We supply boxed science kits to a large toy manufacturer, which reopens our price every year.
For next season it wants a solar powered construction kit car that children of eight and over build, drive and take apart.

1. 30,000 kits a year, at a works cost of €14 a kit without its box, tooling spread over three years. Every bought part must have more than one possible supplier.
2. The car must join the customer's existing set: 10 mm hole spacing, members 10 mm thick, 7.8 mm round holes, and cross-shaped axles 7.6 mm across with 2.4 mm ribs.
3. It runs on sunlight alone, at 3 V, and reaches at least 0.3 m/s in full sun on smooth, level, dry indoor floors.
4. The solar faces can be tilted at least 15° forward and back from level, and stay as set while the car runs.
5. On dull days two AA cells (IEC R6, up to 14.5 mm across and 50.5 mm long) can take the solar units' places, without tools.
6. Forward, reverse, and a rest position in which the motor still turns, are chosen with one hand and at most 6 N, with nothing unplugged.
7. A child can follow the drive by eye from the motor to the wheels.
8. The built car stays within 360 mm long, 145 mm wide and 190 mm high in every position, and weighs 450 g at most.
9. Each push fit that the child makes goes on and off by hand, with no more than 40 N.
10. It must pass EN 71-1 and EN 62115.
11. The maker is a plastics moulder with a small metalwork shop. Its mould slides run only square to one another, and it has one soldering bench, so all soldering must be finished on small units.

**Design reasoning**

## What the sun has to push

Torque decides this car, not strength. At 380 g it weighs 3.7 N. With axles running dry in plain holes (friction 0.2) and 70 mm wheels (rolling resistance 0.015), the driven axle needs 3.7 × (0.2 × 3.8 + 0.015 × 35) = 4.8 mN·m. At the permitted 450 g it would need 5.7 mN·m. The speed target means 0.3 / (π × 0.07) = 1.4 turns a second, or 82 rpm.

The other loads come from hands: pushing fits together, shifting gear and lifting the car.

## Panels that sit where AA cells sit

Each panel is 58 × 44 mm and holds two 1.5 V, 0.14 W cells in parallel. Two panels in series give 3 V and 2 × 0.14 / 1.5 = 0.19 A. One large fixed panel would need fewer pieces, but it could neither tilt nor give its place to AA cells.

So each panel tray has a round keel on its back, 14 mm across and 50.2 mm over its end contacts, which lies in an AA holder. The holder is 88 mm long, because the plugs must clear the panel. Two side by side would take 176 mm, against 145 mm allowed, so they stand one behind the other, 70 mm apart. A panel's far corner swings at √(29² + 18²) = 34 mm, so the panels pass each other at any tilt.

The contact springs also hold the tilt. At an estimated 5.5 N on each end, friction gives 2 × 5.5 × 0.25 × 3.2 = 9 mN·m, against about 0.7 mN·m from the panel's weight. A fin under the keel meets a rib at 20° each way. It fits between two unevenly placed saddles one way round only, which keeps the polarity right.

## Reverse, with a motor that never stops

A centre-off reversing switch is one more bought part with more soldering, and its middle position stops the motor. I use a tumbler instead: a frame that swings on one pin and carries the motor, two meshing 40-tooth idlers and a hoop handle. The idlers turn opposite ways, and either can drive the 20-tooth gear on an upright shaft.

The idlers stand 40 mm ahead of the pivot and 20 mm to each side. The upright is 70 mm ahead. In neutral the centres are √(30² + 20²) = 36 mm apart, and the gear tips need 21 + 11 = 32 mm, so 4 mm stays clear. A swing of 10° brings one pair to 30.0 mm, full mesh, where a peg meets a stop.

Two moulded springs hold that peg in neutral, and one of them holds it in either gear. I estimate at least 0.18 N·m of hold against 0.05 N·m from the teeth at starting. At the handle bar, 55 mm from the pivot, that is 0.18 / 0.055 = 3.3 N.

## Gearing the motor to the floor

The motor is an N20 can. Loaded, I expect 0.3 mN·m at 4,800 rpm. Three stages (9:27, 9:27, 9:32) reduce it 32 to 1, giving 150 rpm and 0.3 × 32 × 0.7 = 6.7 mN·m.

The open gears go 40:40 round a corner, 40:20 side by side, then 20:60 round another corner: 1.5 to 1. The wheels get 100 rpm and 6.7 × 1.5 × 0.53 = 5.3 mN·m. Reverse adds a fourth mesh, at about 0.8, which leaves 4.2 mN·m. To give 4.8 the motor slows to about 4,600 rpm, or 0.35 m/s. A 40-tooth gear on the axle would leave 3.6 mN·m, less than the 4.8 needed, so the motor would have to draw more current and weaker sun would stop the car sooner. So I fit a 60-tooth gear, though its tips reach 31 mm down from an axle 35 mm high.

Bevel gears would add moulds. These module 1 teeth wrap round a rounded rim, so one gear meshes both side by side and at a right angle. One 40-tooth mould makes three of the six open gears.

The upright runs in a cross rod. In that alone, 0.2 mm of play over 10 mm would let it lean 0.02 rad. A foot bearing 25 mm lower cuts this to 0.008 rad.

## A chassis from few moulds

One moulded chassis tray would be cheaper than frames, but it leaves nothing to build. The sides are 15 × 5-hole frames plugged into 5 × 5-hole frames. The cost aim settles how often a piece repeats: the 5 × 5 frame serves as both nose sides, rear floor, tail and tumbler. All five carry the tumbler's pivot seat, though one uses it, because a second mould costs more than an unused recess. Large windows save mass and show the gears.

Frames and rods are ABS. Pegs, links and axles are acetal, which springs and slides well. Pegs are 0.08 mm larger than the holes. With both sides held to their bands the grip stays between 0.02 and 0.19 mm, for an estimated 10 to 35 N.

## What the moulder's slides allow

At 30,000 kits a year all plastic pieces are injection moulded. Rods and frames part at half height with 0.6° of draft, and slides form their end holes. The bent rod has a middle hole at 45°, which no square slide can finish. It is cored, then drilled and countersunk.

Sockets are headed phosphor bronze, contact leaves are stamped from the same metal, and plug pins are headed brass. Motor, gear pins (ISO 2338, 1.5 × 14), solder tags and solar cells are bought. There are no ball bearings and no controller.

The motor case and panels are clear polycarbonate, so the gears show and light gets in. They are welded shut, which keeps small gears and solder joints from children.

## Leads that follow the tumbler

Three 2 mm leads with six plugs make the circuit: red from the rear holder to the motor, black from holder to holder, and black from the front holder to the motor. The spare length of the motor leads is wound on two posts on the deck, leaving slack for the 10° swing.

## Bench first, then the child

The works solders and closes the motor unit, panels and plugs, stakes the holders' sockets, and fits the tyres. The child joins each side frame to its nose frame, closes the sides round the front axle, adds floor, tail and bumper, then the upright and shift gate. Deck, holders and panels follow, then tumbler and motor, rear axle, wheels and leads. Everything the child fits comes off again by hand. A failed motor unit is replaced whole.

## Check against the brief

1. **Cost:** not costed; pieces, labour and tooling over 90,000 kits must be priced before release. Repeated frames and gears, plain bearings and the missing switch serve it. **Second sources:** motor and pins are common types; the solder tags and the 25 × 32 mm solar cell are still to be confirmed.
2. **Existing set:** met; 10 mm grid and members, 7.8 mm holes, 7.6 mm axles with 2.4 mm ribs.
3. **3 V:** met by two 1.5 V panels in series. **Speed:** 0.37 m/s forward and 0.35 m/s back, calculated without the fuses that point 5 asks for, to be tested with all three fitted. It rests on 5.3 mN·m at the wheels against 4.8 needed; above about 420 g the car runs slower.
4. **Tilt:** met, 20° each way. Holding it while driving is to be tested.
5. **AA cells:** the holder is shaped for them; to be tested with the thickest cell, which spreads the lips. Nothing limits the current from AA cells, and one lead plugged into both ends of a holder shorts its cell, which can burn a child. Before release one plug of each lead needs a resettable fuse, which adds cost and takes a little of the 3 V. A tripped fuse stays hot, so how warm the plug gets in a child's fingers is still to be checked. The plug itself has to be worked out too. Its room is 9.6 mm across and 13 mm high over the pin's head. A common leaded fuse, about 12 × 7 × 3 mm, fills that height and leaves about 5 mm beside it, but I estimate 6 mm for the lead's knot. So the plug must grow, or the lead must be held another way.
6. **Shifting:** three positions met; 3 to 5 N estimated, to be tested. A sideways push at the bar, 110 mm up, tips the free car at 3.7 × 42.5 / 110 = 1.4 N, so the same hand must brace the chassis. If a child's can't, softer catches or a thumb rest are needed.
7. **Visible drive:** met, by clear case, open gears and windowed frames.
8. **Size:** met; 323 of 360 mm long with the rear panel tipped back, 129 of 145 mm over both handle positions, about 170 of 190 mm high over the leads. **Mass:** 380 g estimated, to be weighed.
9. **Push fits:** 10 to 35 N each, to be tested. This isn't shown yet: force grows with grip, which spans 0.19 / 0.02 = 9.5 to 1. It must be worked out at both limits, and the bands narrowed if it passes 40 N. Pieces on several pegs must be rocked on and off, since the forces add: two at 35 N take 70 N straight. If rocking takes over 40 N too, their pegs or studs need less grip.
10. **Standards:** missed until the leads have their fuses, the handle its new hold and the holders polarity and voltage marks for their cells; then to be tested.
11. **Making:** met; slides run square, the bent rod's 45° hole is drilled, and soldering ends on the motor unit, panels and leads.

I accept these weak spots:
- The large gear clears the floor by only 4 mm.
- The front motor plug's pin passes 0.4 mm from the first gearbox wheel.
- The last gearbox stage runs acetal on acetal.

I don't accept this one. The handle is for shifting. Lifting the car by it puts about 1.9 × 50 / 5 = 19 N on each foot peg, which can pull it off and drop the car on a child's foot. Before release the joints from the hoop down to the tumbler's frame need a hold that doesn't rest on friction and that a child can still undo by hand, tested in a lift; it may cost a mould. Its shape is still to be worked out: the lift also pulls on the pegs of the hoop's arms, of the beam and of the beam's seat, so a clip at the feet alone would only move the fault. The model still lacks both this hold and the fuses in the leads.

design.py (build123d, millimetres) builds the pieces and their assembly, and ends with product, the parts list, where each made piece names the folder of its shop programs. Its other words: bodies: what moves as one, the first standing still; joins: how the copies of a body hold; joints: a tree, each at 0 in the pose drawn; stops: copies that meet at the end of a range; couples: gears, screws, belts and cables; followers: pushed along until they touch; rolls: how it runs on the floor; cables: drawn only; order: each copy with the way it comes from, and how far; show: about six seconds of the product at work; along: threaded on before the wire is fixed; pushed: stays until it is moved on; limbs: a latch, tab or flap that bends as part of its piece; yearly: how many are made in a year; spec: the ratings, loads, sizes and flows of such a product; drives: what moves each axis; tolerances: datums, sizes and fits that matter, by piece. Part 1 of 3:

FILE: design.py
"""Solar construction-kit car: plug-together frames, two tilting panels, a geared motor and a tumbler reverse."""

from functools import cache
from math import acos, cos, pi, radians, sin, sqrt, tan

from build123d import *


# ---------------------------------------------------------------- building system
PITCH = 10  # hole spacing, and the section of every rod
DRAFT = 0.6
SHUT_OFF = 3  # the lean of faces where the mould's halves shut on each other
HOLE = 7.8
LEAD_IN = 0.3
LAND, RELIEF = 1.4, 0.06  # a cross hole is straight this far from its middle, then opens by this much a side for draft
GRIP = 0.08  # interference of pegs, studs and hubs; each yields to it, and goes on and off with 10 to 35 N
GRIP_UNDER, GRIP_OVER = 0.03, 0.055  # how much looser and tighter than drawn each face of such a fit may be moulded
INSERT_GRIP, PLUG_GRIP, PINION_GRIP = 0.02, 0.05, 0.02  # metal in plastic is held by its knurl or flat; more would crack it
PEG = HOLE + GRIP
PEG_BORE = 5.4
PEG_REACH = 7  # into each of the two pieces
PEG_WEB, PEG_SLIT, PEG_NECK = 1.2, 1.4, 1.2  # each end is slit into two springy legs, and its neck doesn't stretch the hole's mouth
STUD_REACH, STUD_OVAL = 6, 0.12  # a stud is this much narrower one way, so that its tube bends in the hole
END_HOLE_DEPTH = PEG_REACH + 0.2
DIMPLE, DIMPLE_DEPTH, DIMPLE_OFFSET = 1.6, 2.5, 3.2  # coring between the holes
FRAME_ROWS = 5
LONG_FRAME, SHORT_FRAME = 15, 10  # holes along
LONG_ROD, MIDDLE_ROD, SHORT_ROD = 11, 5, 3
BEND_R, BEND_LEG = 15, 5  # the bent rod's centre line
BEND_SPAN = BEND_R + BEND_LEG
BEND_WALL, BEND_POCKET, BEND_POCKET_ANGLE, BEND_SINK = 1.1, 3, 23, 8.8
ADAPTER_PLATE, LINK_PLATE = 1.2, 1.6
LINK_WIDTH = 9.6
GATE_WELL, GATE_WELL_DEPTH = 1.8, 0.6  # keeps a gate's stub below a running face
WELD_RIDGE, WELD_RIDGE_HIGH = 0.5, 0.35  # the energy director of each ultrasonic weld; it melts until the flat faces meet

# ---------------------------------------------------------------- axles, gears, wheels
AXLE, AXLE_RIB = 7.6, 2.4
LONG_AXLE, SHORT_AXLE, MOTOR_AXLE = 100, 70, 40
AXLE_COLLAR, AXLE_COLLAR_THICK, AXLE_COLLAR_FROM_END = 8.4, 1, 7
HUB_SLIP, HUB_LAND, HUB_LEAD = 0.04, 1.6, 0.5  # a cross bore slides on the axle but for two short pads that grip
PLAY = 0.1  # end play of what turns
MODULE, PRESSURE_ANGLE, BACKLASH = 1, 20, 0.17
RED_TEETH, BLUE_TEETH, YELLOW_TEETH = 20, 40, 60
RIM_R, YELLOW_RIM_R = 3, 2  # the pitch surface is rounded, so that the gears also mesh at a right angle
GEAR_WEB, GEAR_HUB, GEAR_HUB_REACH, GEAR_GATE_R = 1.8, 10.4, 4.1, 4.7
GEAR_RIDGE, GEAR_DISH_R, RED_RECESS, RED_CORE, RED_CORE_R = 4.3, 1.5, 1.6, 2.2, 4.5  # the teeth run out at the ridge, this far inside the pitch circle
GEAR_LAND = 0.6  # the flat top of that ridge
MITRE = 21.3  # from a blue gear's middle plane to the axis of the one that it meets at a right angle
CROWN_OFFSET, CROWN_HEIGHT = 11.3, 30.7  # the same for yellow, and for the red gear on it
PIN_HEAD, PIN_HEAD_HIGH = 9.6, 1.2  # the idler pin's head and the wire post's collar
PIN_PROUD = 4
IDLER_PLAY = 0.3  # end play of an idler that is pressed home on its pin
SPACER, SPACER_HIGH = 14, PITCH - PLAY
TYRE_R, TYRE_LIP_R, TYRE_WIDTH, TYRE_WALL = 35, 26, 12, 2.8
TYRE_CROWN, NOTCHES, NOTCH_WIDTH, NOTCH_DEPTH = 0.8, 30, 3, 1.9
TYRE_SEAT, TYRE_STRETCH = TYRE_R - TYRE_WALL, 0.4  # the rim stretches the tyre by 1.2 %
RIM_OUTER, RIM_WIDTH = TYRE_SEAT + TYRE_STRETCH, TYRE_WIDTH - 2 * TYRE_WALL
DISC, SPOKES, SPOKE_WIDTH, SPOKE_HIGH = 1.6, 8, 1.2, 1.6
WHEEL_HUB, WHEEL_BORE_DEPTH, HUB_POCKET_DEPTH = 12.4, 10, 4.5
HUB_WALL, BORE_WALL, HUB_POCKET_CORNER = 1.1, 0.9, 0.4  # outside the hub's pockets, and between them and the cross bore
CRANK_HOLE, CRANK_R = 4, 21.5

# ---------------------------------------------------------------- layout
AXLE_Z = TYRE_R
SIDE_Y = 20  # middle of the side frames
OUTSIDE_Y = SIDE_Y + PITCH / 2
WHEEL_Y = 42.5
SILL_Z, WAIST_Z = 20, 70  # bottom and top of the side frames
FRONT_AXLE_X, REAR_AXLE_X = 45, -165
SIDE_END_X = -LONG_FRAME * PITCH
TAIL_X, TAIL_TOP_Z = -235, 80
DECK_Z = TAIL_TOP_Z + BEND_SPAN
DECK_REAR_X = TAIL_X + BEND_SPAN
DECK_FRONT_X = DECK_REAR_X + SHORT_FRAME * PITCH
POST_X, POST_Y, POST_LENGTH, POST_PROUD = DECK_FRONT_X - PITCH / 2, 10, 60, 26
ADAPTER_X = -95
BUMPER_X, UPRIGHT_TOP = 65, 117
PIVOT_X, TUMBLER_Z = -25, 85
BEAM_X, BEAM_Z = PIVOT_X - PITCH, TUMBLER_Z + PITCH
HANDLE_Y, HANDLE_Z = 50, BEAM_Z + PITCH / 2 + BEND_SPAN
HANDLE_BAR_X = -80
IDLER_X, IDLER_Y = PIVOT_X + 4 * PITCH, BLUE_TEETH * MODULE / 2
IDLER_Z = TUMBLER_Z + PITCH / 2 + PLAY + GEAR_HUB_REACH
OUTPUT_Z = IDLER_Z + MITRE
SHIFT = 10  # the tumbler's swing from neutral until an idler is in full mesh with the red gear
FAR_PHASE, NEAR_PHASE, MOTOR_PHASE, RED_PHASE, FRONT_PHASE, REAR_PHASE = 1, 3.5, 3.5, 4.5, 1.5, 30

# ---------------------------------------------------------------- pivot, shift gate and foot bearing
PIVOT_JOURNAL, PIVOT_HEAD, PIVOT_HEAD_HIGH, PIVOT_SINK = 7.6, 8.5, 1, 1.6  # the pin's head is sunk in the tumbler's frame
PIVOT_SEAT, PIVOT_BOSS, PIVOT_BORE = 7, 4, 4.2  # its seat runs through the gate's rod and a boss under it
PIVOT_BARB, PIVOT_BARB_HIGH, PIVOT_SLIT, PIVOT_LEG = 0.45, 1.8, 3.8, 9  # two legs snap under the boss, and a pinch frees them
PIVOT_ROOM = 0.25  # past the boss, so that the barbs always click in
DETENT_R = IDLER_X - PIVOT_X  # from the pivot to the peg that runs in the gate
TONGUE_ROOT, TONGUE_WIDTH, TONGUE_KNEE, TONGUE_WALL, TONGUE_CORNER = 12, 34, 28, 1.6, 1
TONGUE_FLOOR_Z, TONGUE_FLOOR, TONGUE_TOP_Z, TONGUE_SILL = -2.2, 2.4, 3.2, 3.6  # from the rod's middle; the sill keeps the peg from dropping
CHEEK, STOP_WIDTH = 4, 3
CATCH_ROOT, CATCH_TIP, CATCH_GAP, CATCH_PRELOAD = 3, 2, 0.3, 0.04  # two tapered springs beside the peg's track
CATCH_NOSE = 3  # radius of each spring's nose; the peg lifts it about 1 mm, for 3 to 5 N at the handle
FOOT_Z, FOOT_TUBE, FOOT_TUBE_HIGH, FOOT_WALL, FOOT_GUSSET = 55, 10.6, 6, 1.6, 4  # the upright's second bearing

# ---------------------------------------------------------------- motor unit: Z along the output axle, Y up, origin on the back of the case
CASE_BACK_X = -57
CASE_LEFT, CASE_RIGHT = -34, 24
CASE_BOTTOM = BEAM_Z + PITCH / 2 - OUTPUT_Z
CASE_TOP = CASE_BOTTOM + 26
CASE_DEPTH, CASE_WALL, CASE_CORNER, LID = 28, 1.6, 2.5, 2
CASE_STUDS = (-PITCH, PITCH)
CASE_RIB, CASE_RIB_HIGH, CASE_RIB_Y = 1.2, 0.8, -5  # along the near end
SOCKET_X, SOCKET_ZS, SOCKET_SINK = -26, (7.5, 22.5), 0.4
LIP, LIP_HIGH, LIP_LENGTH = 1.2, 1.5, 14  # locate the lid for welding
LID_PLAY = 0.2  # between the welded lid and the gears
FINE_MODULE, FINE_SHIFT, FINE_BACKLASH, FINE_FACE = 0.5, 0.3, 0.06, 2  # 32 to 1 in three stages
PINION_TEETH, CLUSTER_TEETH, OUTPUT_TEETH = 9, 27, 32
GEAR_PIN, GEAR_PIN_LENGTH, GEAR_PIN_IN_LID, GEAR_POST = 1.5, 14, 0.8, 3.6  # the pins are shut in between case and lid
GEAR_PIN_Z = CASE_DEPTH + GEAR_PIN_IN_LID - GEAR_PIN_LENGTH
OUTPUT_WAY, SECOND_WAY, FIRST_WAY = 210, 155, 230  # direction from each gear to the one that drives it
SECOND_AT = Vector(FINE_MODULE * (PINION_TEETH + OUTPUT_TEETH) / 2, 0).rotate(Axis.Z, OUTPUT_WAY)
FIRST_AT = SECOND_AT + Vector(FINE_MODULE * (PINION_TEETH + CLUSTER_TEETH) / 2, 0).rotate(Axis.Z, SECOND_WAY)
MOTOR_AT = FIRST_AT + Vector(FINE_MODULE * (PINION_TEETH + CLUSTER_TEETH) / 2, 0).rotate(Axis.Z, FIRST_WAY)
FIRST_Z, STAGE = 20.3, 2.5  # underside of the first wheel, and the step to each next one
CLUSTER_HIGH = 5
CLUSTER_GATE_R = 3
SECOND_Z, OUTPUT_WHEEL_Z = FIRST_Z + STAGE, FIRST_Z + 2 * STAGE
OUTPUT_HUB, OUTPUT_TOP, OUTPUT_SOCKET = 10, 33, 6.5
OUTPUT_JOURNAL, OUTPUT_JOURNAL_LENGTH, OUTPUT_CORE = 5.4, 7, 2  # bears a knock on the axle's free end
MOTOR_D, MOTOR_FLATS, MOTOR_LENGTH, MOTOR_SHAFT, MOTOR_SHAFT_LENGTH, MOTOR_TAG_X = 12, 10, 15, 1.5, 4.2, 3.5  # N20 can
MOTOR_FLAT, MOTOR_FLAT_FROM = 0.2, 1  # the flat on its shaft
MOTOR_SEAT_Z, CRADLE_HIGH, CRADLE_WALL, CRADLE_SLOT, FINGER_OFFSET = 4, 18, 1.2, 10, 4.5
CRADLE_ROOM, CRADLE_RIB, CRADLE_RIB_ANGLE, CRADLE_GRIP = 0.25, 1.4, 28, 0.09  # four crush ribs centre the can over its whole length
MOTOR_FACE_Z = MOTOR_SEAT_Z + MOTOR_LENGTH

# ---------------------------------------------------------------- holders, panels, plugs
REAR_HOLDER_X, FRONT_HOLDER_X = DECK_REAR_X + PITCH / 2, -140
HOLDER_LENGTH, HOLDER_WIDTH, HOLDER_HIGH, HOLDER_WALL, HOLDER_ROOF, HOLDER_CORNER = 88, 20, 20, 1.6, 3, 3
HOLDER_BAY, BAY_HIGH, BAY_SLIT = 53, 14.4, 1.2
SADDLES = (-12, 8)  # unevenly placed, so that a panel's skeg fits between them one way round only
CLIP_Y, CLIP_WIDTH, CLIP_WRAP, CLIP_RAMP = 22, 3, 25, 1.6  # four lips reach this many degrees over a cell or a panel's drums, and let go at 8 to 15 N
CLIP_MARGIN = 0.15  # a lip's window reaches this far past it
HOLDER_STUD_Y, HOLDER_SOCKET_Y = 10, 35
RAIL_WIDTH, RAIL_GROOVE, RAIL_DEPTH = 10.4, 1, 0.6  # the grooves down the end blocks
WINDOW, WINDOW_Z = 3, 8
PIT, PIT_DEPTH, PIT_Z = 1.2, 0.6, 3  # under each window
CELL_D, CELL_LENGTH, CELL_Z = 14, 50.2, 12
TILT = 20
PANEL_LENGTH, PANEL_WIDTH, PANEL_WALL, PANEL_CORNER = 58, 44, 1.4, 1.5
PANEL_INNER_CORNER = 0.8
PANEL_UNDER, PANEL_RIM, COVER = 13.4, 16.8, 1.2  # above the axis
KEEL_LENGTH, DRUM, DRUM_LENGTH, DRUM_HUB = 40, 13.8, 3.6, 5.8  # a drum on each end of the keel turns under the holder's lips
SKEG, SKEG_DEPTH, SKEG_PLAY = 1.6, 2.6, 0.2  # locates the panel along its axis, and ends its tilt
SOLAR_LENGTH, SOLAR_WIDTH, SOLAR_THICK, SOLAR_GAP = 25, 32, 1.6, 1.6
SOLAR_STRIPS, SOLAR_SEAM, SOLAR_TAB = 3, 0.4, 2.4
STUD_HEAD, STUD_DISH, STUD_DISH_DEPTH = 7.6, 5.8, 0.4  # the rim of its dished head is contact and tilt brake
STUD_SHANK, STUD_HOLLOW, STUD_ROLL, STUD_ROLL_HIGH = 3, 1.9, 4.2, 0.4  # its hollow tail is rolled over a solder tag
LEAF, LEAF_WIDTH, LEAF_R, LEAF_BELOW, LEAF_TAIL = 0.3, 8, 0.9, 3, 3.6
LEAF_LEAN, LEAF_KNEE, LEAF_PRELOAD = 6, 20, 0.1  # the leg is a ramp down to a knee, which lies across the stud's middle
LEAF_FREE = 8  # when free it leans this much more: 1.2 mm in all at the knee, for 5 to 6 N, and 3 N on the shortest R6 cell
LEAF_SIDE_PLAY, LEAF_RELIEF = 0.1, 0.6  # its groove keys it, and is sunk where it flexes
SOCKET, SOCKET_BORE, SOCKET_LENGTH, SOCKET_FLANGE, SOCKET_FLANGE_HIGH = 4.8, 2.95, 9, 6.2, 0.5
SOCKET_MOUTH, SOCKET_THROAT, SOCKET_TAIL, SOCKET_SLIT, SOCKET_FINGER = 3.2, 0.6, 4.1, 2.4, 5.1  # the slit tail's two fingers grip the pin
SOCKET_GRIP, SOCKET_BEAD, SOCKET_BEAD_HIGH = 2.5, 5.7, 0.4  # its shoulder is staked behind the wall, and clinches leaf or tag
TAG, TAG_RIM, TAG_TAIL, TAG_REACH = 0.3, 1.2, 2.4, 8.5  # solder tags, wired before they are fitted
TAG_TURNS = (0, 35)  # the motor's front tag points back, so that its lead stays behind the first wheel
SOCKET_PAD = SOCKET_SINK + SOCKET_GRIP - TAG
LEAF_EYE, LEAF_CORNER = SOCKET + 0.1, 2
LEAF_Z = HOLDER_HIGH - SOCKET_FLANGE_HIGH - LEAF
PLUG, PLUG_HIGH, PLUG_FLOOR, PLUG_SPIGOT, PLUG_SPIGOT_HIGH, PLUG_ROOM = 13, 15, 2.6, 12, 2.8, 9.6
CAP, CAP_HIGH, CAP_FLUTES, CAP_VENT, CAP_VENT_R = 14.4, 4.9, 24, 1.8, 3.9
PLUG_PIN, PLUG_PIN_REACH, PLUG_PIN_HEAD, PLUG_PIN_HEAD_HIGH = 3.1, 12.7, 5, 2  # it runs 3 past the socket's throat
SOLDER_CUP, SOLDER_CUP_DEPTH = 2.2, 1.3
LEAD, INNER_LEAD = 2, 0.8

UP = (Align.CENTER, Align.CENTER, Align.MIN)
DOWN = (Align.CENTER, Align.CENTER, Align.MAX)


# ================================================================ shared features
def row(count):
    """Hole centres of a row, about its middle."""
    return [(k - (count - 1) / 2) * PITCH for k in range(count)]


def polar(r, angle):
    return r * cos(angle), r * sin(angle)


def turned(*outline):
    """A body of revolution about Z from (radius, height) corners."""
    with BuildPart() as body:
        with BuildSketch(Plane.XZ):
            with BuildLine():
                Polyline(*outline, close=True)
            make_face()
        revolve(axis=Axis.Z)
    return body.part


@cache
def through_hole():
    r, h = HOLE / 2, PITCH / 2
    upper = [(r, LAND), (r + RELIEF, h - LEAD_IN), (r + LEAD_IN, h), (0, h)]
    return turned(*[(x, -z) for x, z in upper[::-1]], *upper)


@cache
def end_hole(depth=END_HOLE_DEPTH):
    """A peg hole with its mouth at z = 0; it opens into the first cross hole."""
    r = HOLE / 2
    return turned((0, -depth), (r, -depth), (r, -LEAD_IN), (r + LEAD_IN, 0), (0, 0))


@cache
def stud(draft=0.0, reach=STUD_REACH):
    """A hollow peg that stands on z = 0 and grips along Y. With draft it has the peg's size where a cross hole's land begins."""
    r, bore, slope = PEG / 2, PEG_BORE / 2, tan(radians(draft))
    with BuildPart() as part:
        for z in (-0.4, reach):
            grow = (PITCH / 2 - LAND - z) * slope
            with BuildSketch(Plane.XY.offset(z)):
                Ellipse(r + grow, r + grow - STUD_OVAL / 2, rotation=90)
        loft()
        add(turned((0, -0.4), (r + 1, -0.4), (r + 1, reach - 1.4), (r - 0.4, reach), (bore + 0.07, reach), (bore, 0), (0, 0)), mode=Mode.INTERSECT)
    return part.part


def pivot_hole():
    """A cross hole with a seat for the pivot pin's head."""
    r, h, head = HOLE / 2, PITCH / 2, PIVOT_HEAD / 2 + PLAY
    return turned((0, -h), (r + LEAD_IN, -h), (r + RELIEF, LEAD_IN - h), (r, -LAND), (r, LAND), (r + RELIEF / 2, h - PIVOT_SINK),
                  (head, h - PIVOT_SINK), (head + 0.02, h), (0, h))


def gate_well():
    return Solid.make_cylinder(GATE_WELL / 2, GATE_WELL_DEPTH)


def corner_core():
    # carries a stud's bore on into the solid corner behind it
    return turned((0, 1 - PITCH), (PEG_BORE / 2 - 0.2, 1 - PITCH), (PEG_BORE / 2, 0), (0, 0))


@cache
def dimples():
    """The two pairs of core holes between two neighbours of a row along X."""
    with BuildPart() as cores:
        for face in (Plane.XY, Plane.XY.rotated((180, 0, 0))):
            with BuildSketch(face.offset(PITCH / 2)):
                with Locations((0, DIMPLE_OFFSET), (0, -DIMPLE_OFFSET)):
                    Circle(DIMPLE / 2)
            extrude(amount=-DIMPLE_DEPTH, taper=1)
    return cores.part


def end_plane(x, y=0):
    """The end face of a rod or frame at x, looking outward."""
    return Plane((x, y, 0), x_dir=(0, 0, 1), z_dir=(x, 0, 0))


def cross(d=AXLE, rib=AXLE_RIB):
    """The section of a kit axle."""
    with BuildSketch() as section:
        Rectangle(d + 1, rib)
        Rectangle(rib, d + 1)
        Circle(d / 2, mode=Mode.INTERSECT)
    return section.sketch


@cache
def cross_bore(bottom, top, land, blind=False):
    """The hole for a kit axle, with a lead-in at each mouth. From z = land on, two pads grip opposite ribs and spring the hub oval."""
    slip, tight, end = (AXLE + HUB_SLIP) / 2, (AXLE - GRIP) / 2, land + HUB_LAND
    low, high = (slip + reach * tan(radians(DRAFT)) for reach in (land - bottom, top - end))
    arms = cross(PITCH, AXLE_RIB + HUB_SLIP)
    with BuildPart() as pads:
        add(turned((slip + 0.1, land - 2 * LEAD_IN), (tight, land), (tight, end), (slip + 0.1, end + 2 * LEAD_IN)))
        Box(PITCH, 2 * AXLE_RIB, 4 * PITCH, mode=Mode.INTERSECT)
    with BuildPart() as bore:
        extrude(Plane.XY.offset(land) * arms, HUB_LAND)
        extrude(Plane.XY.offset(land) * arms, bottom - land, taper=0 if blind else -DRAFT)
        extrude(Plane.XY.offset(end) * arms, top - end, taper=-DRAFT)
        add(turned((0, bottom), (slip if blind else low, bottom), (slip, land), (slip, end), (high, top), (0, top)), mode=Mode.INTERSECT)
        add(pads.part, mode=Mode.SUBTRACT)
        for z, way in ((top, -1),) if blind else ((bottom, 1), (top, -1)):
            add(turned((0, z), (AXLE / 2 + LEAD_IN, z), (AXLE / 2 + LEAD_IN - HUB_LEAD, z + way * HUB_LEAD), (0, z + way * HUB_LEAD)))
    return bore.part


def flank(teeth, module, r, shift=0.0, backlash=0.0):
    """Half the angle that an involute tooth covers at radius r."""
    alpha, pitch_r = radians(PRESSURE_ANGLE), teeth * module / 2
    here = acos(min(pitch_r * cos(alpha) / r, 1))
    thickness = module * (pi / 2 + 2 * shift * tan(alpha)) - backlash
    return thickness / (2 * pitch_r) + tan(alpha) - alpha - tan(here) + here


# ================================================================ rods and frames
def rod(holes, end_holes=True):
    length = holes * PITCH
    with BuildPart() as part:
        with BuildSketch():
            Rectangle(length, PITCH)
        extrude(amount=PITCH / 2, both=True, taper=DRAFT)
        with GridLocations(PITCH, 0, holes, 1):
            add(through_hole(), mode=Mode.SUBTRACT)
        with GridLocations(PITCH, 0, holes - 1, 1):
            add(dimples(), mode=Mode.SUBTRACT)
        if end_holes:
            with Locations(end_plane(length / 2), end_plane(-length / 2)):
                add(end_hole(), mode=Mode.SUBTRACT)
    return part.part


def make_long_rod():
    return rod(LONG_ROD, end_holes=False)


def make_middle_rod():
    return rod(MIDDLE_ROD)


def make_short_rod():
    return rod(SHORT_ROD)


def make_dual_rod():
    """Five holes that run up and across in turn."""
    length, holes = MIDDLE_ROD * PITCH, row(MIDDLE_ROD)
    with BuildPart() as part:
        with BuildSketch():
            Rectangle(length, PITCH)
        extrude(amount=PITCH / 2, both=True, taper=DRAFT)
        with Locations(*[(x, 0) for x in holes[::2]]):
            add(through_hole(), mode=Mode.SUBTRACT)
        with Locations(*[Plane.XZ.shift_origin((x, 0, 0)) for x in holes[1::2]]):
            add(through_hole(), mode=Mode.SUBTRACT)
        with GridLocations(PITCH, 0, MIDDLE_ROD - 1, 1):
            add(dimples(), mode=Mode.SUBTRACT)
        with Locations(end_plane(length / 2), end_plane(-length / 2)):
            add(end_hole(), mode=Mode.SUBTRACT)
    return part.part


def frame(holes, studs=False, blank_end=False, pivot=False):
    """A frame five holes wide, with holes in both end faces. studs: the +X end has a stud at each corner instead.
    blank_end: that end has no cross holes, and its end holes go through.
    pivot: the middle cross hole at the -X end is a bearing, which no end hole cuts into."""
    xs, ys, half = row(holes), row(FRAME_ROWS), holes * PITCH / 2
    drilled = xs[:-1] if blank_end else xs
    columns = [xs[0]] if blank_end else [xs[0], xs[-1]]
    corners = (ys[0], ys[-1])
    bearings = [(xs[0], 0)] if pivot else []
    with BuildPart() as part:
        with BuildSketch():
            Rectangle(2 * half, FRAME_ROWS * PITCH)
        extrude(amount=PITCH / 2, both=True, taper=DRAFT)
        with BuildSketch():
            Rectangle(2 * half - 2 * PITCH, (FRAME_ROWS - 2) * PITCH)
        extrude(amount=PITCH / 2, both=True, taper=-DRAFT, mode=Mode.SUBTRACT)
        with Locations(*[(x, y) for x in drilled for y in ys if (y in corners or x in columns) and (x, y) not in bearings]):
            add(through_hole(), mode=Mode.SUBTRACT)
        if pivot:
            with Locations(*bearings):
                add(pivot_hole(), mode=Mode.SUBTRACT)
        with Locations(*[(x - PITCH / 2, y) for x in drilled[1:] for y in corners], *[Pos(x, y - PITCH / 2) * Rot(Z=90) for x in columns for y in ys[1:]]):
            add(dimples(), mode=Mode.SUBTRACT)
        with Locations(*[end_plane(-half, y) for y in ys if y or not pivot]):
            add(end_hole(), mode=Mode.SUBTRACT)
        with Locations(*[end_plane(half, y) for y in (ys[1:-1] if studs else ys)]):
            add(end_hole(PITCH + 1 if blank_end else END_HOLE_DEPTH), mode=Mode.SUBTRACT)
        if studs:
            with Locations(*[end_plane(half, y) for y in corners]):
                add(stud())
                if blank_end:
                    add(corner_core(), mode=Mode.SUBTRACT)
    return part.part


def make_long_frame():
    return frame(LONG_FRAME, studs=True, blank_end=True)


def make_short_frame():
    return frame(SHORT_FRAME, studs=True)


def make_square_frame():
    return frame(FRAME_ROWS, pivot=True)


BAY_Y = TONGUE_WIDTH / 2 - CHEEK  # between the gate's cheeks


def catch_face(way):
    """The x of the face that the gate's inner (-1) or outer (+1) spring turns to the peg."""
    return (DETENT_R + PEG / 2 + CATCH_GAP) if way > 0 else (DETENT_R * cos(radians(SHIFT)) - PEG / 2 - CATCH_GAP)


def catch(way, inset=0.0):
    """The outline of a spring that stands on one cheek; its nose lies between the peg's place in neutral and its place in one gear."""
    half = radians(SHIFT / 2)
    x, y = polar(DETENT_R * cos(half) + way * sqrt((PEG / 2 + CATCH_NOSE - CATCH_PRELOAD) ** 2 - (DETENT_R * sin(half)) ** 2), -way * half)
    nose, face, back = CATCH_NOSE - inset, catch_face(way) + way * inset, catch_face(way) - way * inset
    heel = sqrt(nose**2 - (x - face) ** 2)
    root, tip = way * (BAY_Y + 1), y - way * nose
    with BuildSketch() as outline:
        with BuildLine():
            arc = ThreePointArc((face, y - way * heel), (x - way * nose, y), (face, y + way * heel))
            Polyline(arc @ 1, (face, root), (back + way * CATCH_ROOT, root), (back + way * CATCH_TIP, y), (back + way * CATCH_TIP, tip), (face, tip), arc @ 0)
        make_face()
    return outline.sketch


def make_shift_gate():
    """The rod that carries the tumbler's pivot. Its tongue lies under the tumbler, with a stop at each gear and two springs
    that hold the detent peg in forward, neutral or reverse"""
    floor, high = Plane.XY.offset(TONGUE_FLOOR_Z), TONGUE_TOP_Z - TONGUE_FLOOR_Z
    root, side, bay = (PITCH / 2 - 0.5, TONGUE_ROOT / 2), TONGUE_WIDTH / 2, TONGUE_KNEE + TONGUE_WALL
    ends = {-1: DETENT_R + TONGUE_SILL / 2, 1: catch_face(1) + CATCH_ROOT}  # of the two cheeks
    stop = Vector(DETENT_R, HOLE / 2).rotate(Axis.Z, SHIFT)
    with BuildSketch() as plan:
        Polygon((root[0], -root[1]), (TONGUE_KNEE, -side), (ends[-1], -side), (ends[-1], -BAY_Y), (bay, -BAY_Y),
                (bay, BAY_Y), (ends[1], BAY_Y), (ends[1], side), (TONGUE_KNEE, side), root, align=None)
    with BuildSketch() as stops:
        edges = [stop + Vector(way * STOP_WIDTH / 2, 0).rotate(Axis.Z, SHIFT) for way in (-1, 1)]
        Polygon(*edges, (edges[1].X, BAY_Y + 1), (edges[0].X, BAY_Y + 1), align=None)
        mirror(about=Plane.XZ)
    with BuildPart() as tray:  # the tongue is hollow, with round inside corners
        with BuildSketch(floor) as hollow:
            corners = [(PITCH / 2 + 0.3, root[1] - TONGUE_WALL), (TONGUE_KNEE, side - TONGUE_WALL - 0.2)]
            Polygon(*[(x, -y) for x, y in corners], *corners[::-1], align=None)
            fillet(hollow.vertices(), TONGUE_CORNER)
        extrude(amount=high, taper=-DRAFT)
        fillet(tray.edges().group_by(Axis.Z)[0], TONGUE_WALL / 2)
    with BuildPart() as part:
        add(rod(MIDDLE_ROD), rotation=(0, 0, 90))
        with Locations((0, 0, PITCH / 2)):
            Cone(PITCH / 2 - 0.35, PITCH / 2 - 0.1, PITCH + PIVOT_BOSS, align=DOWN)
        for outline in (plan.sketch, stops.sketch):
            extrude(floor * outline, high, dir=(0, 0, 1), taper=DRAFT)
        for way in (-1, 1):
            loft([floor * catch(way), floor.offset(high) * catch(way, high * tan(radians(DRAFT)))], ruled=True)
        for outline in (plan.sketch, stops.sketch, catch(-1), catch(1)):
            extrude(floor * outline, TONGUE_FLOOR, dir=(0, 0, -1))
        with BuildSketch(floor):
            with Locations((DETENT_R - 0.3, 0)):
                Rectangle(TONGUE_SILL, 2 * BAY_Y + 1)
        extrude(amount=-TONGUE_FLOOR)
        add(tray.part, mode=Mode.SUBTRACT)
        r, h = (PIVOT_SEAT + HUB_SLIP) / 2, PITCH / 2
        add(turned((0, -h - PIVOT_BOSS), (r + 0.08, -h - PIVOT_BOSS), (r, -LAND), (r, LAND), (r + 0.04, h - 0.4), (r + 0.15, h), (0, h)), mode=Mode.SUBTRACT)
    return part.part


def make_pivot_pin():
    """The tumbler turns under its head. z = 0 is the shoulder that stands on the gate's rod"""
    journal, seat, head, bore = PIVOT_JOURNAL / 2, PIVOT_SEAT / 2, PIVOT_HEAD / 2, PIVOT_BORE / 2
    neck, hook = PITCH - PIVOT_SINK + PLAY, -PITCH - PIVOT_BOSS - PIVOT_ROOM
    top, tip, crotch = neck + PIVOT_HEAD_HIGH, hook - PIVOT_BARB_HIGH, hook + PIVOT_LEG
    with BuildPart() as part:
        add(turned((0, hook), (seat, hook), (seat, 0), (journal, 0), (journal, neck), (head, neck), (head, top), (bore + 0.25, top),
                   (bore, crotch + PEG_WEB), (0, crotch + PEG_WEB)))
        with GridLocations(0, 2 * PIVOT_BARB, 1, 2):
            add(turned((0, tip), (seat - 0.8, tip), (seat - 0.02, hook - 0.4), (seat - 0.02, hook), (0, hook)))
        with BuildSketch(Plane.YZ):
            with Locations((0, crotch - PIVOT_LEG)):
                RectangleRounded(PIVOT_SLIT, 2 * PIVOT_LEG, 0.6)
        extrude(amount=PITCH, both=True, mode=Mode.SUBTRACT)
    return part.part


FOOT_REACH = SIDE_Y - PITCH / 2
FOOT_STUDS = [Plane((0, y, 0), x_dir=(0, 0, 1), z_dir=(-1, 0, 0)) for y in (0, PITCH)]
FOOT_SEAT = Plane((FOOT_REACH, UPRIGHT_TOP - SHORT_AXLE + FOOT_TUBE_HIGH - FOOT_Z, 0), x_dir=(0, 0, 1), z_dir=(0, 1, 0))  # the top of its tube


def make_foot_bearing():
    """Plugs into the near nose frame from inside, and carries the upright's lower end. X is inward and Y up"""
    top, r, tube = FOOT_SEAT.origin.Y, HOLE / 2, FOOT_TUBE / 2
    low, high = top - FOOT_TUBE_HIGH + 0.5, PITCH + LINK_WIDTH / 2
    with BuildPart() as part:
        with BuildSketch():  # plate and shelf
            Polygon((0, low), (FOOT_REACH, low), (FOOT_REACH, low + FOOT_WALL), (FOOT_WALL, low + FOOT_WALL), (FOOT_WALL, high), (0, high), align=None)
        extrude(amount=LINK_WIDTH / 2, both=True, taper=DRAFT)
        with BuildSketch():
            Polygon((1, low + 1), (FOOT_REACH - r, low + 1), (FOOT_REACH - r, top - 0.8), (1, FOOT_GUSSET), align=None)
        extrude(amount=FOOT_WALL / 2, both=True)
        with Locations(FOOT_SEAT):
            Cylinder(tube, FOOT_TUBE_HIGH, align=DOWN)
            add(end_hole(), mode=Mode.SUBTRACT)
        for seat, reach in zip(FOOT_STUDS, (STUD_REACH, PITCH - STUD_REACH - 2 * PLAY)):  # the upper stud shares its hole with a link's
            with Locations(seat):
                add(stud(reach=reach))
    return part.part


BEND_CENTRE = Vector(BEND_LEG, BEND_LEG)
BEND_ENDS = (Plane((BEND_SPAN, 0, 0), x_dir=(0, 0, 1), z_dir=(0, -1, 0)), Plane((0, BEND_SPAN, 0), x_dir=(0, 0, 1), z_dir=(-1, 0, 0)))
BEND_MIDDLE = Plane(BEND_CENTRE + Vector(BEND_R, 0).rotate(Axis.Z, 45), x_dir=(0, 0, 1), z_dir=(1, 1, 0))


def bent_blank():
    """A quarter turn with a hole in each end and a cross hole at one of them."""
    inner, outer = BEND_R - PITCH / 2, BEND_R + PITCH / 2
    with BuildPart() as part:
        with BuildSketch():
            with BuildLine():
                Line((BEND_LEG + inner, 0), (BEND_LEG + outer, 0))
                back = Line((BEND_LEG + outer, 0), (BEND_LEG + outer, BEND_LEG))
                back = JernArc(back @ 1, (0, 1), outer, 90)
                belly = Polyline(back @ 1, (0, BEND_LEG + outer), (0, BEND_LEG + inner), (BEND_LEG, BEND_LEG + inner))
                belly = JernArc(belly @ 1, (1, 0), inner, -90)
                Line(belly @ 1, (BEND_LEG + inner, 0))
            make_face()
        extrude(amount=PITCH / 2, both=True, taper=DRAFT)
        with BuildSketch(Plane.XY.offset(PITCH / 2)):  # a pocket in each side bares the middle hole's tube
            with Locations(BEND_CENTRE):
                Circle(outer - BEND_WALL)
                Circle(inner + BEND_WALL, mode=Mode.SUBTRACT)
                wedge = [polar(2 * outer, radians(45 + way * BEND_POCKET_ANGLE)) for way in (-1, 1)]
                Polygon((0, 0), *wedge, align=None, mode=Mode.INTERSECT)
        pocket = extrude(amount=-BEND_POCKET, taper=1, mode=Mode.PRIVATE)
        pocket -= Solid.make_cylinder(PITCH / 2 - 0.1, 2 * PITCH, BEND_MIDDLE.offset(-PITCH))
        add([pocket, pocket.mirror(Plane.XY)], mode=Mode.SUBTRACT)
        with Locations((PITCH / 2, BEND_SPAN)):
            add(through_hole(), mode=Mode.SUBTRACT)
        with Locations(*BEND_ENDS):
            add(end_hole(), mode=Mode.SUBTRACT)
    return part.part


def make_bent_rod():
    with BuildPart() as part:
        add(bent_blank())
        with Locations(BEND_MIDDLE):  # no slide runs at 45 degrees: this hole is cored, drilled and countersunk
            Cylinder(HOLE / 2, 2 * PITCH, mode=Mode.SUBTRACT)
        with Locations(BEND_MIDDLE.offset(PITCH / 2)):
            Cone(HOLE / 2, BEND_SINK / 2, (BEND_SINK - HOLE) / 2, align=DOWN, mode=Mode.SUBTRACT)
    return part.part


ADAPTER_STUD = Plane((-PITCH / 2, -PITCH, 0), x_dir=(0, 0, 1), z_dir=(1, 0, 0))


def make_corner_adapter():
    """A cube that sits on a rail, held by a plate and stud from the side; its hole runs along the rail."""
    h = PITCH / 2
    with BuildPart() as part:
        with BuildSketch():
            Polygon((h, -h), (h, h), (-h - ADAPTER_PLATE, h), (-h - ADAPTER_PLATE, -3 * h), (-h, -3 * h), (-h, -h), align=None)
        extrude(amount=h, both=True, taper=DRAFT)
        add(through_hole(), mode=Mode.SUBTRACT)
        with Locations(ADAPTER_STUD):
            add(stud())
    return part.part


def make_link():
    """Two studs on one side, one between them on the other."""
    with BuildPart() as part:
        with BuildSketch():
            SlotCenterToCenter(PITCH, LINK_WIDTH)
        extrude(amount=LINK_PLATE, taper=1)
        with Locations(Pos(Z=LINK_PLATE), *[Pos(X=x) * Rot(X=180) * Rot(Z=spin) for x, spin in zip(row(2), (90, 0))]):
            add(stud())
    return part.part


def make_peg():
    """A tube with a web, slit from both ends; the bead round its middle lies between the two holes' lead-ins."""
    r, neck, bore = PEG / 2, HOLE / 2, PEG_BORE / 2
    with BuildPart() as part:
        add(turned((0, 0), (neck + LEAD_IN - 0.05, 0), (neck, LEAD_IN - 0.05), (neck, PEG_NECK), (r, PEG_NECK + 0.6), (r, PEG_REACH - LEAD_IN), (r - LEAD_IN, PEG_REACH),
                   (bore + 0.07, PEG_REACH), (bore, PEG_WEB / 2), (0, PEG_WEB / 2)))
        with BuildSketch(Plane.YZ) as slit:
            with Locations((0, PEG_REACH)):
                Trapezoid(PEG_SLIT + 0.2, 2 * (PEG_REACH - PEG_NECK), 90 - DRAFT, rotation=180)
            fillet(slit.vertices(), PEG_SLIT / 2 - 0.1)
        extrude(amount=PITCH, both=True, mode=Mode.SUBTRACT)
        mirror(about=Plane.XY)
    return part.part


# ================================================================ axles and gears
def axle(length):
    r, h = AXLE / 2, length / 2
    with BuildPart() as part:
        extrude(cross(), h, both=True)
        add(turned((0, -h), (r - 0.5, -h), (r + 0.5, 1 - h), (r + 0.5, h - 1), (r - 0.5, h), (0, h)), mode=Mode.INTERSECT)
    return part.part


def make_long_axle():
    return axle(LONG_AXLE)


def make_short_axle():
    return axle(SHORT_AXLE)


def make_motor_axle():
    with BuildPart() as part:
        add(axle(MOTOR_AXLE))
        with Locations((0, 0, MOTOR_AXLE / 2 - AXLE_COLLAR_FROM_END)):
            Cylinder(AXLE_COLLAR / 2, AXLE_COLLAR_THICK)
    return part.part


def make_wire_post():
    """An axle with a collar on z = 0, and under it a seat that is tight in a frame hole."""
    r, bottom = AXLE / 2, POST_PROUD - POST_LENGTH
    with BuildPart() as part:
        extrude(Plane.XY.offset(bottom) * cross(PITCH), POST_LENGTH)
        add(turned((0, bottom), (r - 0.5, bottom), (r, bottom + 0.5), (r, -PITCH - 1), (PEG / 2, -PITCH), (PEG / 2, 0), (r, 0),
                   (r, POST_PROUD - 0.5), (r - 0.5, POST_PROUD), (0, POST_PROUD)), mode=Mode.INTERSECT)
        Cylinder(PIN_HEAD / 2, PIN_HEAD_HIGH, align=UP)
    return part.part


def make_idler_pin():
    """Turns in a frame hole, head underneath. Its cross end is pressed into the gear until the journal meets the floor of the hub's lead-in."""
    r, hub = AXLE / 2, PITCH + IDLER_PLAY
    journal, top = hub + HUB_LEAD, hub + GEAR_HUB_REACH + PIN_PROUD
    with BuildPart() as part:
        extrude(Plane.XY.offset(hub - 1) * cross(), top - hub + 1)
        add(turned((0, hub - 1), (r + 1, hub - 1), (r + 1, top - 2.4), (r - 1.4, top), (0, top)), mode=Mode.INTERSECT)
        add(turned((PEG_BORE / 2 - 0.1, -PIN_HEAD_HIGH), (PIN_HEAD / 2, -PIN_HEAD_HIGH), (PIN_HEAD / 2, 0), (r, 0), (r, journal - LEAD_IN),
                   (r - LEAD_IN, journal), (0, journal), (0, hub - 1), (PEG_BORE / 2 - 0.3, hub - 1)))
    return part.part


def gear_floor(teeth):
    """The height of a gear's web on the side away from its hub."""
    return RIM_R + MODULE - RED_RECESS if teeth == RED_TEETH else GEAR_WEB / 2


def gear_pads(teeth):
    """Where the pads in a gear's bore begin: at the gate's end, so that the core carries the piece"""
    return HUB_LEAD - GEAR_HUB_REACH if teeth == YELLOW_TEETH else gear_floor(teeth) - HUB_LEAD - HUB_LAND


YELLOW_GATE = Vector(*polar(GEAR_GATE_R, pi / 4), -GEAR_HUB_REACH)  # the gate's well in the end of the yellow gear's hub


def kit_gear(teeth, rim_r):
    """Involute teeth that wrap round a rounded rim, a dished web, and a hub on the -Z side."""
    pitch_r = teeth * MODULE / 2
    ring, root, face = pitch_r - rim_r, rim_r - 1.25 * MODULE, rim_r + MODULE  # the rim's centre line, and the root and tip from there
    ridge = pitch_r - GEAR_RIDGE
    small, large, floor = teeth == RED_TEETH, teeth == YELLOW_TEETH, gear_floor(teeth)
    radii = (max(pitch_r * cos(radians(PRESSURE_ANGLE)), pitch_r - 1.1 * MODULE), pitch_r, pitch_r + MODULE)
    side = [polar(r, flank(teeth, MODULE, r, backlash=BACKLASH)) for r in radii]
    with BuildPart() as tooth:
        with BuildSketch():
            with BuildLine():
                ThreePointArc(*side)
                Polyline(side[0], (ring + 0.3, side[0][1]), (ring + 0.3, 0))
                Line(side[2], (side[2][0], 0))
                mirror(about=Plane.XZ)
            make_face()
        revolve(axis=Axis((ring, 0, 0), (0, 1, 0)))
        split(bisect_by=Plane.YZ.offset(ridge - 0.2), keep=Keep.TOP)
    with BuildPart() as part:
        with BuildSketch(Plane.XZ) as section:
            with BuildLine():
                foot = ring + root * cos(radians(50)), root * sin(radians(50))
                RadiusArc((ring + root, 0), foot, -root)
                Polyline(foot, (ridge + 0.1, face), (ridge + 0.1 - GEAR_LAND, face), (ridge - 0.8, floor), (0, floor), (0, 0), (ring + root, 0))
            make_face()
            if not small:
                fillet(section.vertices().sort_by_distance((ridge - 0.8, floor))[0], GEAR_DISH_R)
            mirror(about=Plane.XZ)
        revolve(axis=Axis.Z)
        add(turned((0, -GEAR_HUB_REACH), (GEAR_HUB / 2 - 0.1, -GEAR_HUB_REACH), (GEAR_HUB / 2, 0), (0, 0)))
        add(cross_bore(-GEAR_HUB_REACH, floor, gear_pads(teeth)), mode=Mode.SUBTRACT)
        if large:
            with Locations(YELLOW_GATE):
                add(gate_well(), mode=Mode.SUBTRACT)
        if small:  # cored between the arms of the cross
            with BuildSketch(Plane.XY.offset(-GEAR_HUB_REACH)):
                with PolarLocations(RED_CORE_R, 4, start_angle=45):
                    Circle(RED_CORE / 2)
            extrude(amount=GEAR_HUB_REACH + floor - 1.3, taper=1, mode=Mode.SUBTRACT)
        with PolarLocations(0, teeth):
            add(tooth.part)
    return part.part


def make_red_gear():
    return kit_gear(RED_TEETH, RIM_R)


def make_blue_gear():
    return kit_gear(BLUE_TEETH, RIM_R)


def make_yellow_gear():
    return kit_gear(YELLOW_TEETH, YELLOW_RIM_R)


def make_spacer():
    """Carries the upper red gear on the bridge rod."""
    r, bore, h = SPACER / 2, HOLE / 2, SPACER_HIGH / 2
    with BuildPart() as part:
        add(turned((bore, 0), (r, 0), (r - 0.1, h - 0.5), (r - 0.6, h), (bore + 0.1 + LEAD_IN, h), (bore + 0.1, h - LEAD_IN)))
        mirror(about=Plane.XY)
    return part.part


# ================================================================ wheels
def make_wheel():
    """+Z is the outer side; z = 0 is the middle of the tyre."""
    face, hub_top, hub_end = RIM_WIDTH / 2, LONG_AXLE / 2 - WHEEL_Y, OUTSIDE_Y + 2 * PLAY - WHEEL_Y
    back, hub, bore_end = face - DISC, WHEEL_HUB / 2, LONG_AXLE / 2 - WHEEL_Y - WHEEL_BORE_DEPTH
    with BuildPart() as part:
        add(turned((0, hub_top), (hub - 0.1, hub_top), (hub, face), (RIM_OUTER - 0.5, face), (RIM_OUTER, face - 0.5), (RIM_OUTER - 0.08, 0.5 - face),
                   (RIM_OUTER - 0.5, -face), (RIM_OUTER - DISC + 0.1, -face), (RIM_OUTER - DISC, back), (hub, back), (hub - 0.25, hub_end),
                   (HOLE / 2 + 0.5, hub_end), (HOLE / 2 + 0.25, bore_end), (0, bore_end)))
        for z, high in ((face, SPOKE_HIGH), (back, -SPOKE_HIGH)):
            with BuildSketch(Plane.XY.offset(z)):
                with PolarLocations((hub - 0.5 + TYRE_LIP_R - 0.2) / 2, SPOKES):
                    Rectangle(TYRE_LIP_R - hub + 0.3, SPOKE_WIDTH)
            extrude(amount=high, taper=2)
        with Locations((CRANK_R, 0, (face + back) / 2)):
            Cylinder(CRANK_HOLE / 2 + SPOKE_WIDTH, DISC + 2 * SPOKE_HIGH)
            Cylinder(CRANK_HOLE / 2, TYRE_WIDTH, mode=Mode.SUBTRACT)
        add(cross_bore(bore_end, hub_top, (bore_end + hub_top - HUB_LAND) / 2), mode=Mode.SUBTRACT)
        with BuildSketch(Plane.XY.offset(hub_top)) as pockets:  # the hub is cored between the arms of the cross
            Circle(hub - HUB_WALL)
            add(cross(WHEEL_HUB, AXLE_RIB + 2 * BORE_WALL), mode=Mode.SUBTRACT)
            fillet(pockets.vertices(), HUB_POCKET_CORNER)
        extrude(amount=-HUB_POCKET_DEPTH, taper=1, mode=Mode.SUBTRACT)
    return part.part


def make_tyre():
    h = TYRE_WIDTH / 2
    with BuildPart() as part:
        with BuildSketch(Plane.XZ):
            with BuildLine():
                tread = ThreePointArc((TYRE_R - TYRE_CROWN, -h), (TYRE_R, 0), (TYRE_R - TYRE_CROWN, h))
                Polyline(tread @ 1, (TYRE_LIP_R + 0.6, h), (TYRE_LIP_R, h - 0.6), (TYRE_LIP_R, h - TYRE_WALL), (TYRE_SEAT, h - TYRE_WALL),
                         (TYRE_SEAT, TYRE_WALL - h), (TYRE_LIP_R, TYRE_WALL - h), (TYRE_LIP_R, 0.6 - h), (TYRE_LIP_R + 0.6, -h), tread @ 0)
            make_face()
        revolve(axis=Axis.Z)
        for way, start in ((1, 0), (-1, 180 / NOTCHES)):  # the two shoulders' notches are staggered
            with BuildSketch(Plane.XY.offset(way * h)):
                with PolarLocations(TYRE_R, NOTCHES, start_angle=start):
                    Rectangle(2 * NOTCH_DEPTH, NOTCH_WIDTH)
            extrude(amount=-way * (h - 2), taper=3, mode=Mode.SUBTRACT)
    return part.part


# ================================================================ motor unit
CASE_MIDDLE = ((CASE_LEFT + CASE_RIGHT) / 2, (CASE_BOTTOM + CASE_TOP) / 2)
CASE_SIZE = (CASE_RIGHT - CASE_LEFT, CASE_TOP - CASE_BOTTOM)
CASE_ROOM = (CASE_SIZE[0] - 2 * CASE_WALL, CASE_SIZE[1] - 2 * CASE_WALL)
CASE_SOCKETS = [Plane((SOCKET_X, CASE_TOP - SOCKET_SINK - (CASE_DEPTH - z) * tan(radians(DRAFT)), z), x_dir=(1, 0, 0), z_dir=(0, 1, 0)) for z in SOCKET_ZS]
CASE_TAGS = [seat.location * Pos(Z=TAG - SOCKET_GRIP) * Rot(Z=turn) for seat, turn in zip(CASE_SOCKETS, TAG_TURNS)]
CASE_FEET = [Plane((x, CASE_BOTTOM, BEAM_X - CASE_BACK_X), x_dir=(1, 0, 0), z_dir=(0, -1, 0)) for x in CASE_STUDS]


def can(grow=0.0):
    """The section of the motor's can."""
    with BuildSketch() as section:
        Circle(MOTOR_D / 2 + grow)
        Rectangle(2 * MOTOR_D, MOTOR_FLATS + 2 * grow, mode=Mode.INTERSECT)
    return section.sketch


@cache
def socket_seat():
    """The hole that grips a socket, and above z = 0 the recess for its flange."""
    r, flange = (SOCKET - INSERT_GRIP) / 2, SOCKET_FLANGE / 2 + 0.15
    return turned((0, -SOCKET_GRIP), (r, -SOCKET_GRIP), (r, -LEAD_IN), (r + LEAD_IN, 0), (flange, 0), (flange, SOCKET_FLANGE_HIGH), (0, SOCKET_FLANGE_HIGH))


def case_room():
    """The inside of the motor case, less the pad that holds the sockets. All its corners are round"""
    depth = CASE_DEPTH - CASE_WALL
    inset = CASE_WALL + depth * tan(radians(DRAFT))
    left, right, bottom, top = CASE_LEFT + inset, CASE_RIGHT - inset, CASE_BOTTOM + inset, CASE_TOP - inset
    step, pad_end = SOCKET_PAD - CASE_WALL, SOCKET_X + SOCKET
    with BuildPart() as room:
        with BuildSketch(Plane.XY.offset(CASE_WALL)) as floor:
            Polygon((left, bottom), (right, bottom), (right, top), (pad_end + step, top), (pad_end, top - step), (left, top - step), align=None)
            fillet(floor.vertices(), CASE_CORNER - CASE_WALL)
        extrude(amount=depth, taper=-DRAFT)
        fillet(room.edges().group_by(Axis.Z)[0], CASE_WALL / 2)
    return room.part


def make_motor_case():
    """Open toward +Z."""
    rim = Plane.XY.offset(CASE_DEPTH)
    with BuildPart() as part:
        with BuildSketch(rim):
            with Locations(CASE_MIDDLE):
                RectangleRounded(*CASE_SIZE, CASE_CORNER)
        extrude(amount=-CASE_DEPTH, taper=DRAFT)
        with BuildSketch(rim):
            with Locations((CASE_LEFT, CASE_RIB_Y)):
                Rectangle(2 * CASE_RIB_HIGH, CASE_RIB + 0.4)
        extrude(amount=-CASE_DEPTH, taper=DRAFT)
        add(case_room(), mode=Mode.SUBTRACT)
        # motor cradle: a seat, a ledge that keeps the tags free, and an opening for their wires and the plug's pin
        top = Pos(MOTOR_AT) * Plane.XY.offset(CRADLE_HIGH)
        extrude(top * can(CRADLE_ROOM + CRADLE_WALL), CASE_WALL - CRADLE_HIGH, taper=-DRAFT)
        extrude(top * can(CRADLE_ROOM), MOTOR_SEAT_Z - CRADLE_HIGH, taper=DRAFT, mode=Mode.SUBTRACT)
        x, y = polar((MOTOR_D - CRADLE_GRIP + CRADLE_RIB) / 2, radians(CRADLE_RIB_ANGLE))
        with Locations(Pos(MOTOR_AT) * Pos(Z=MOTOR_SEAT_Z)):
            with GridLocations(2 * x, 2 * y, 2, 2):
                r, high = CRADLE_RIB / 2, CRADLE_HIGH - MOTOR_SEAT_Z
                add(turned((0, 0), (r, 0), (r, high - 1), (r - 0.4, high), (0, high)))
        extrude(top * can(-1), CASE_WALL - CRADLE_HIGH, taper=DRAFT, mode=Mode.SUBTRACT)
        with BuildSketch(top):
            with Locations((0, MOTOR_FLATS / 2)):
                Rectangle(CRADLE_SLOT, 5)
        extrude(amount=CASE_WALL - CRADLE_HIGH, taper=DRAFT, mode=Mode.SUBTRACT)
        # posts for the gear pins and the output gear's journal
        for at, z in ((FIRST_AT, FIRST_Z - PLAY), (SECOND_AT, SECOND_Z - PLAY)):
            with BuildSketch(Plane.XY.offset(z)):
                with Locations(at):
                    Circle(GEAR_POST / 2)
            extrude(amount=CASE_WALL - z, taper=-DRAFT)
            with Locations(Pos(at) * Pos(Z=GEAR_PIN_Z)):
                Cylinder((GEAR_PIN + 0.05) / 2, GEAR_PIN_LENGTH, align=UP, mode=Mode.SUBTRACT)
        top, bore, end = SECOND_Z - 0.5, OUTPUT_JOURNAL / 2 + PLAY, OUTPUT_WHEEL_Z - OUTPUT_JOURNAL_LENGTH - PLAY
        add(turned((0, CASE_WALL), (bore + 1.55, CASE_WALL), (bore + 1.25, top), (bore + 0.06 + LEAD_IN, top), (bore + 0.06, top - LEAD_IN), (bore, end), (0, end)))
        Cone(bore + 0.1, bore - 0.15, end - CASE_WALL, align=UP, mode=Mode.SUBTRACT)  # cored from behind
        with Locations(*CASE_SOCKETS):
            add(socket_seat(), mode=Mode.SUBTRACT)
        with Locations(*CASE_FEET):
            add(stud())
    return part.part

def make_motor_lid():
    """As welded; z = 0 lies on the case's rim."""
    with BuildPart() as part:
        with BuildSketch():
            with Locations(CASE_MIDDLE):
                RectangleRounded(*CASE_SIZE, CASE_CORNER)
        extrude(amount=LID, taper=1)
        with BuildSketch():  # a lip inside each wall locates it
            with Locations(CASE_MIDDLE):
                with GridLocations(CASE_ROOM[0] - LIP - 2 * PLAY, 0, 2, 1):
                    Rectangle(LIP, LIP_LENGTH)
            with Locations((CASE_RIGHT / 2, CASE_MIDDLE[1])):
                with GridLocations(0, CASE_ROOM[1] - LIP - 2 * PLAY, 1, 2):
                    Rectangle(LIP_LENGTH, LIP)
        extrude(amount=-LIP_HIGH, taper=2)
        with Locations(FIRST_AT):  # keeps the first cluster on its post
            Cone(GEAR_POST / 2, GEAR_POST / 2 + 0.05, CASE_DEPTH - FIRST_Z - CLUSTER_HIGH - LID_PLAY, align=DOWN)
        with Locations(MOTOR_AT - Vector(FINGER_OFFSET, 0)):  # keeps the motor in its cradle
            Cone(1.1, 1.25, CASE_DEPTH - MOTOR_FACE_Z - PLAY, align=DOWN)
        with Locations(MOTOR_AT):  # keeps the pinion on the shaft
            Cone(1.2, 1.3, CASE_DEPTH - MOTOR_FACE_Z - MOTOR_SHAFT_LENGTH - 0.4, align=DOWN)
        with Locations((0, 0, LID)):
            Cone(OUTPUT_HUB / 2 + 1.6, OUTPUT_HUB / 2 + 1.5, 1.5, align=UP)
        Cone(OUTPUT_HUB / 2 + PLAY, OUTPUT_HUB / 2 + PLAY + 0.07, 2 * LID, align=UP, mode=Mode.SUBTRACT)
        with Locations(*[Pos(at) * Pos(Z=GEAR_PIN_IN_LID + PLAY) for at in (FIRST_AT, SECOND_AT)]):
            Cone(GEAR_PIN / 2 + 0.09, GEAR_PIN / 2 + 0.02, 2 * LID, align=DOWN, mode=Mode.SUBTRACT)
    return part.part


@cache
def fine_teeth(teeth):
    """The outline of a gearbox gear; pinions are shifted out and wheels in."""
    shift = FINE_SHIFT if teeth == PINION_TEETH else -FINE_SHIFT
    pitch_r = teeth * FINE_MODULE / 2
    root, tip = pitch_r + (shift - 1.2) * FINE_MODULE, pitch_r + (shift + 0.9) * FINE_MODULE
    start = max(pitch_r * cos(radians(PRESSURE_ANGLE)), root + 0.1)
    side = [polar(r, flank(teeth, FINE_MODULE, r, shift, FINE_BACKLASH)) for r in (start, (start + tip) / 2, tip)]
    with BuildSketch() as tooth:
        with BuildLine():
            ThreePointArc(*side)
            Polyline(side[0], (root - 0.3, side[0][1]), (root - 0.3, 0))
            Line(side[2], (side[2][0], 0))
            mirror(about=Plane.XZ)
        make_face()
    with BuildSketch() as outline:
        Circle(root)
        with PolarLocations(0, teeth):
            add(tooth.sketch)
    return outline.sketch


def make_motor_pinion():
    with BuildPart() as part:
        extrude(fine_teeth(PINION_TEETH), FINE_FACE + 0.6)
        with BuildSketch():
            Circle((MOTOR_SHAFT - PINION_GRIP) / 2)
            split(bisect_by=Plane.YZ.offset(MOTOR_SHAFT / 2 - MOTOR_FLAT), keep=Keep.BOTTOM)
        extrude(amount=2 * FINE_FACE, mode=Mode.SUBTRACT)
    return part.part


@cache
def cluster():
    with BuildPart() as part:
        extrude(fine_teeth(CLUSTER_TEETH), FINE_FACE)
        extrude(fine_teeth(PINION_TEETH), CLUSTER_HIGH)
        Cylinder((GEAR_PIN + PLAY) / 2, 2 * CLUSTER_HIGH, mode=Mode.SUBTRACT)
        with Locations((CLUSTER_GATE_R, 0)):
            add(gate_well(), mode=Mode.SUBTRACT)
    return part.part


def make_first_cluster():
    return cluster()


def make_second_cluster():
    return cluster()


def make_output_gear():
    """z = 0 is the wheel's underside; the hub runs in the lid and takes a kit axle."""
    top, collar, hub, journal = OUTPUT_TOP - OUTPUT_WHEEL_Z, CASE_DEPTH - LID_PLAY - OUTPUT_WHEEL_Z, OUTPUT_HUB / 2, OUTPUT_JOURNAL / 2
    with BuildPart() as part:
        extrude(fine_teeth(OUTPUT_TEETH), FINE_FACE)
        add(turned((0, -1), (OUTPUT_CORE / 2, -1), (OUTPUT_CORE / 2 + 0.1, -OUTPUT_JOURNAL_LENGTH),
                   (journal - LEAD_IN, -OUTPUT_JOURNAL_LENGTH), (journal, LEAD_IN - OUTPUT_JOURNAL_LENGTH), (journal, 0),
                   (hub + 1, 0), (hub + 1, collar), (hub, collar), (hub, top - LEAD_IN), (hub - LEAD_IN, top), (0, top)))
        add(cross_bore(top - OUTPUT_SOCKET, top, top - OUTPUT_SOCKET + HUB_LEAD, blind=True), mode=Mode.SUBTRACT)
    return part.part


def make_motor():
    """Bought. The front of the can lies on z = 0."""
    with BuildPart() as part:
        extrude(can(), -MOTOR_LENGTH)
        Cylinder(2, 0.7, align=UP)
        Cylinder(MOTOR_SHAFT / 2 + 0.02, 6, mode=Mode.SUBTRACT)
        with Locations((MOTOR_TAG_X, 0, -MOTOR_LENGTH), (-MOTOR_TAG_X, 0, -MOTOR_LENGTH)):
            Box(0.3, 1.5, 1.8, align=DOWN)
    return part.part


def make_motor_shaft():
    with BuildPart() as part:
        with Locations((0, 0, MOTOR_SHAFT_LENGTH)):
            Cylinder(MOTOR_SHAFT / 2, MOTOR_SHAFT_LENGTH + 2.9, align=DOWN)
        chamfer(part.edges().group_by(Axis.Z)[-1], 0.15)
        with Locations((MOTOR_SHAFT - MOTOR_FLAT, 0, MOTOR_FLAT_FROM)):
            Box(MOTOR_SHAFT, 2 * MOTOR_SHAFT, MOTOR_SHAFT_LENGTH, align=UP, mode=Mode.SUBTRACT)
    return part.part


def make_gear_pin():
    with BuildPart() as part:
        Cylinder(GEAR_PIN / 2, GEAR_PIN_LENGTH, align=UP)
        chamfer(part.edges().filter_by(GeomType.CIRCLE), 0.15)
    return part.part


# ================================================================ holders, panels and plugs
BLOCK_LENGTH = (HOLDER_LENGTH - HOLDER_BAY) / 2
BLOCK_Y = (HOLDER_BAY + BLOCK_LENGTH) / 2
HOLDER_WINDOWS = [Plane((x, y, WINDOW_Z), x_dir=(0, 0, 1), z_dir=way) for side in (-1, 1) for x, y, way in (
    (0, side * HOLDER_LENGTH / 2, (0, side, 0)), (HOLDER_WIDTH / 2, side * BLOCK_Y, (1, 0, 0)), (-HOLDER_WIDTH / 2, side * BLOCK_Y, (-1, 0, 0)))]
HOLDER_PITS = [window.shift_origin(window.origin - Vector(0, 0, WINDOW_Z - PIT_Z)) for window in HOLDER_WINDOWS]
BAY_WIDTH = HOLDER_WIDTH - 0.6
CLIP_TIP = Vector(DRUM / 2 + PLAY, 0).rotate(Axis.Z, CLIP_WRAP) + Vector(0, CELL_Z)  # across and up
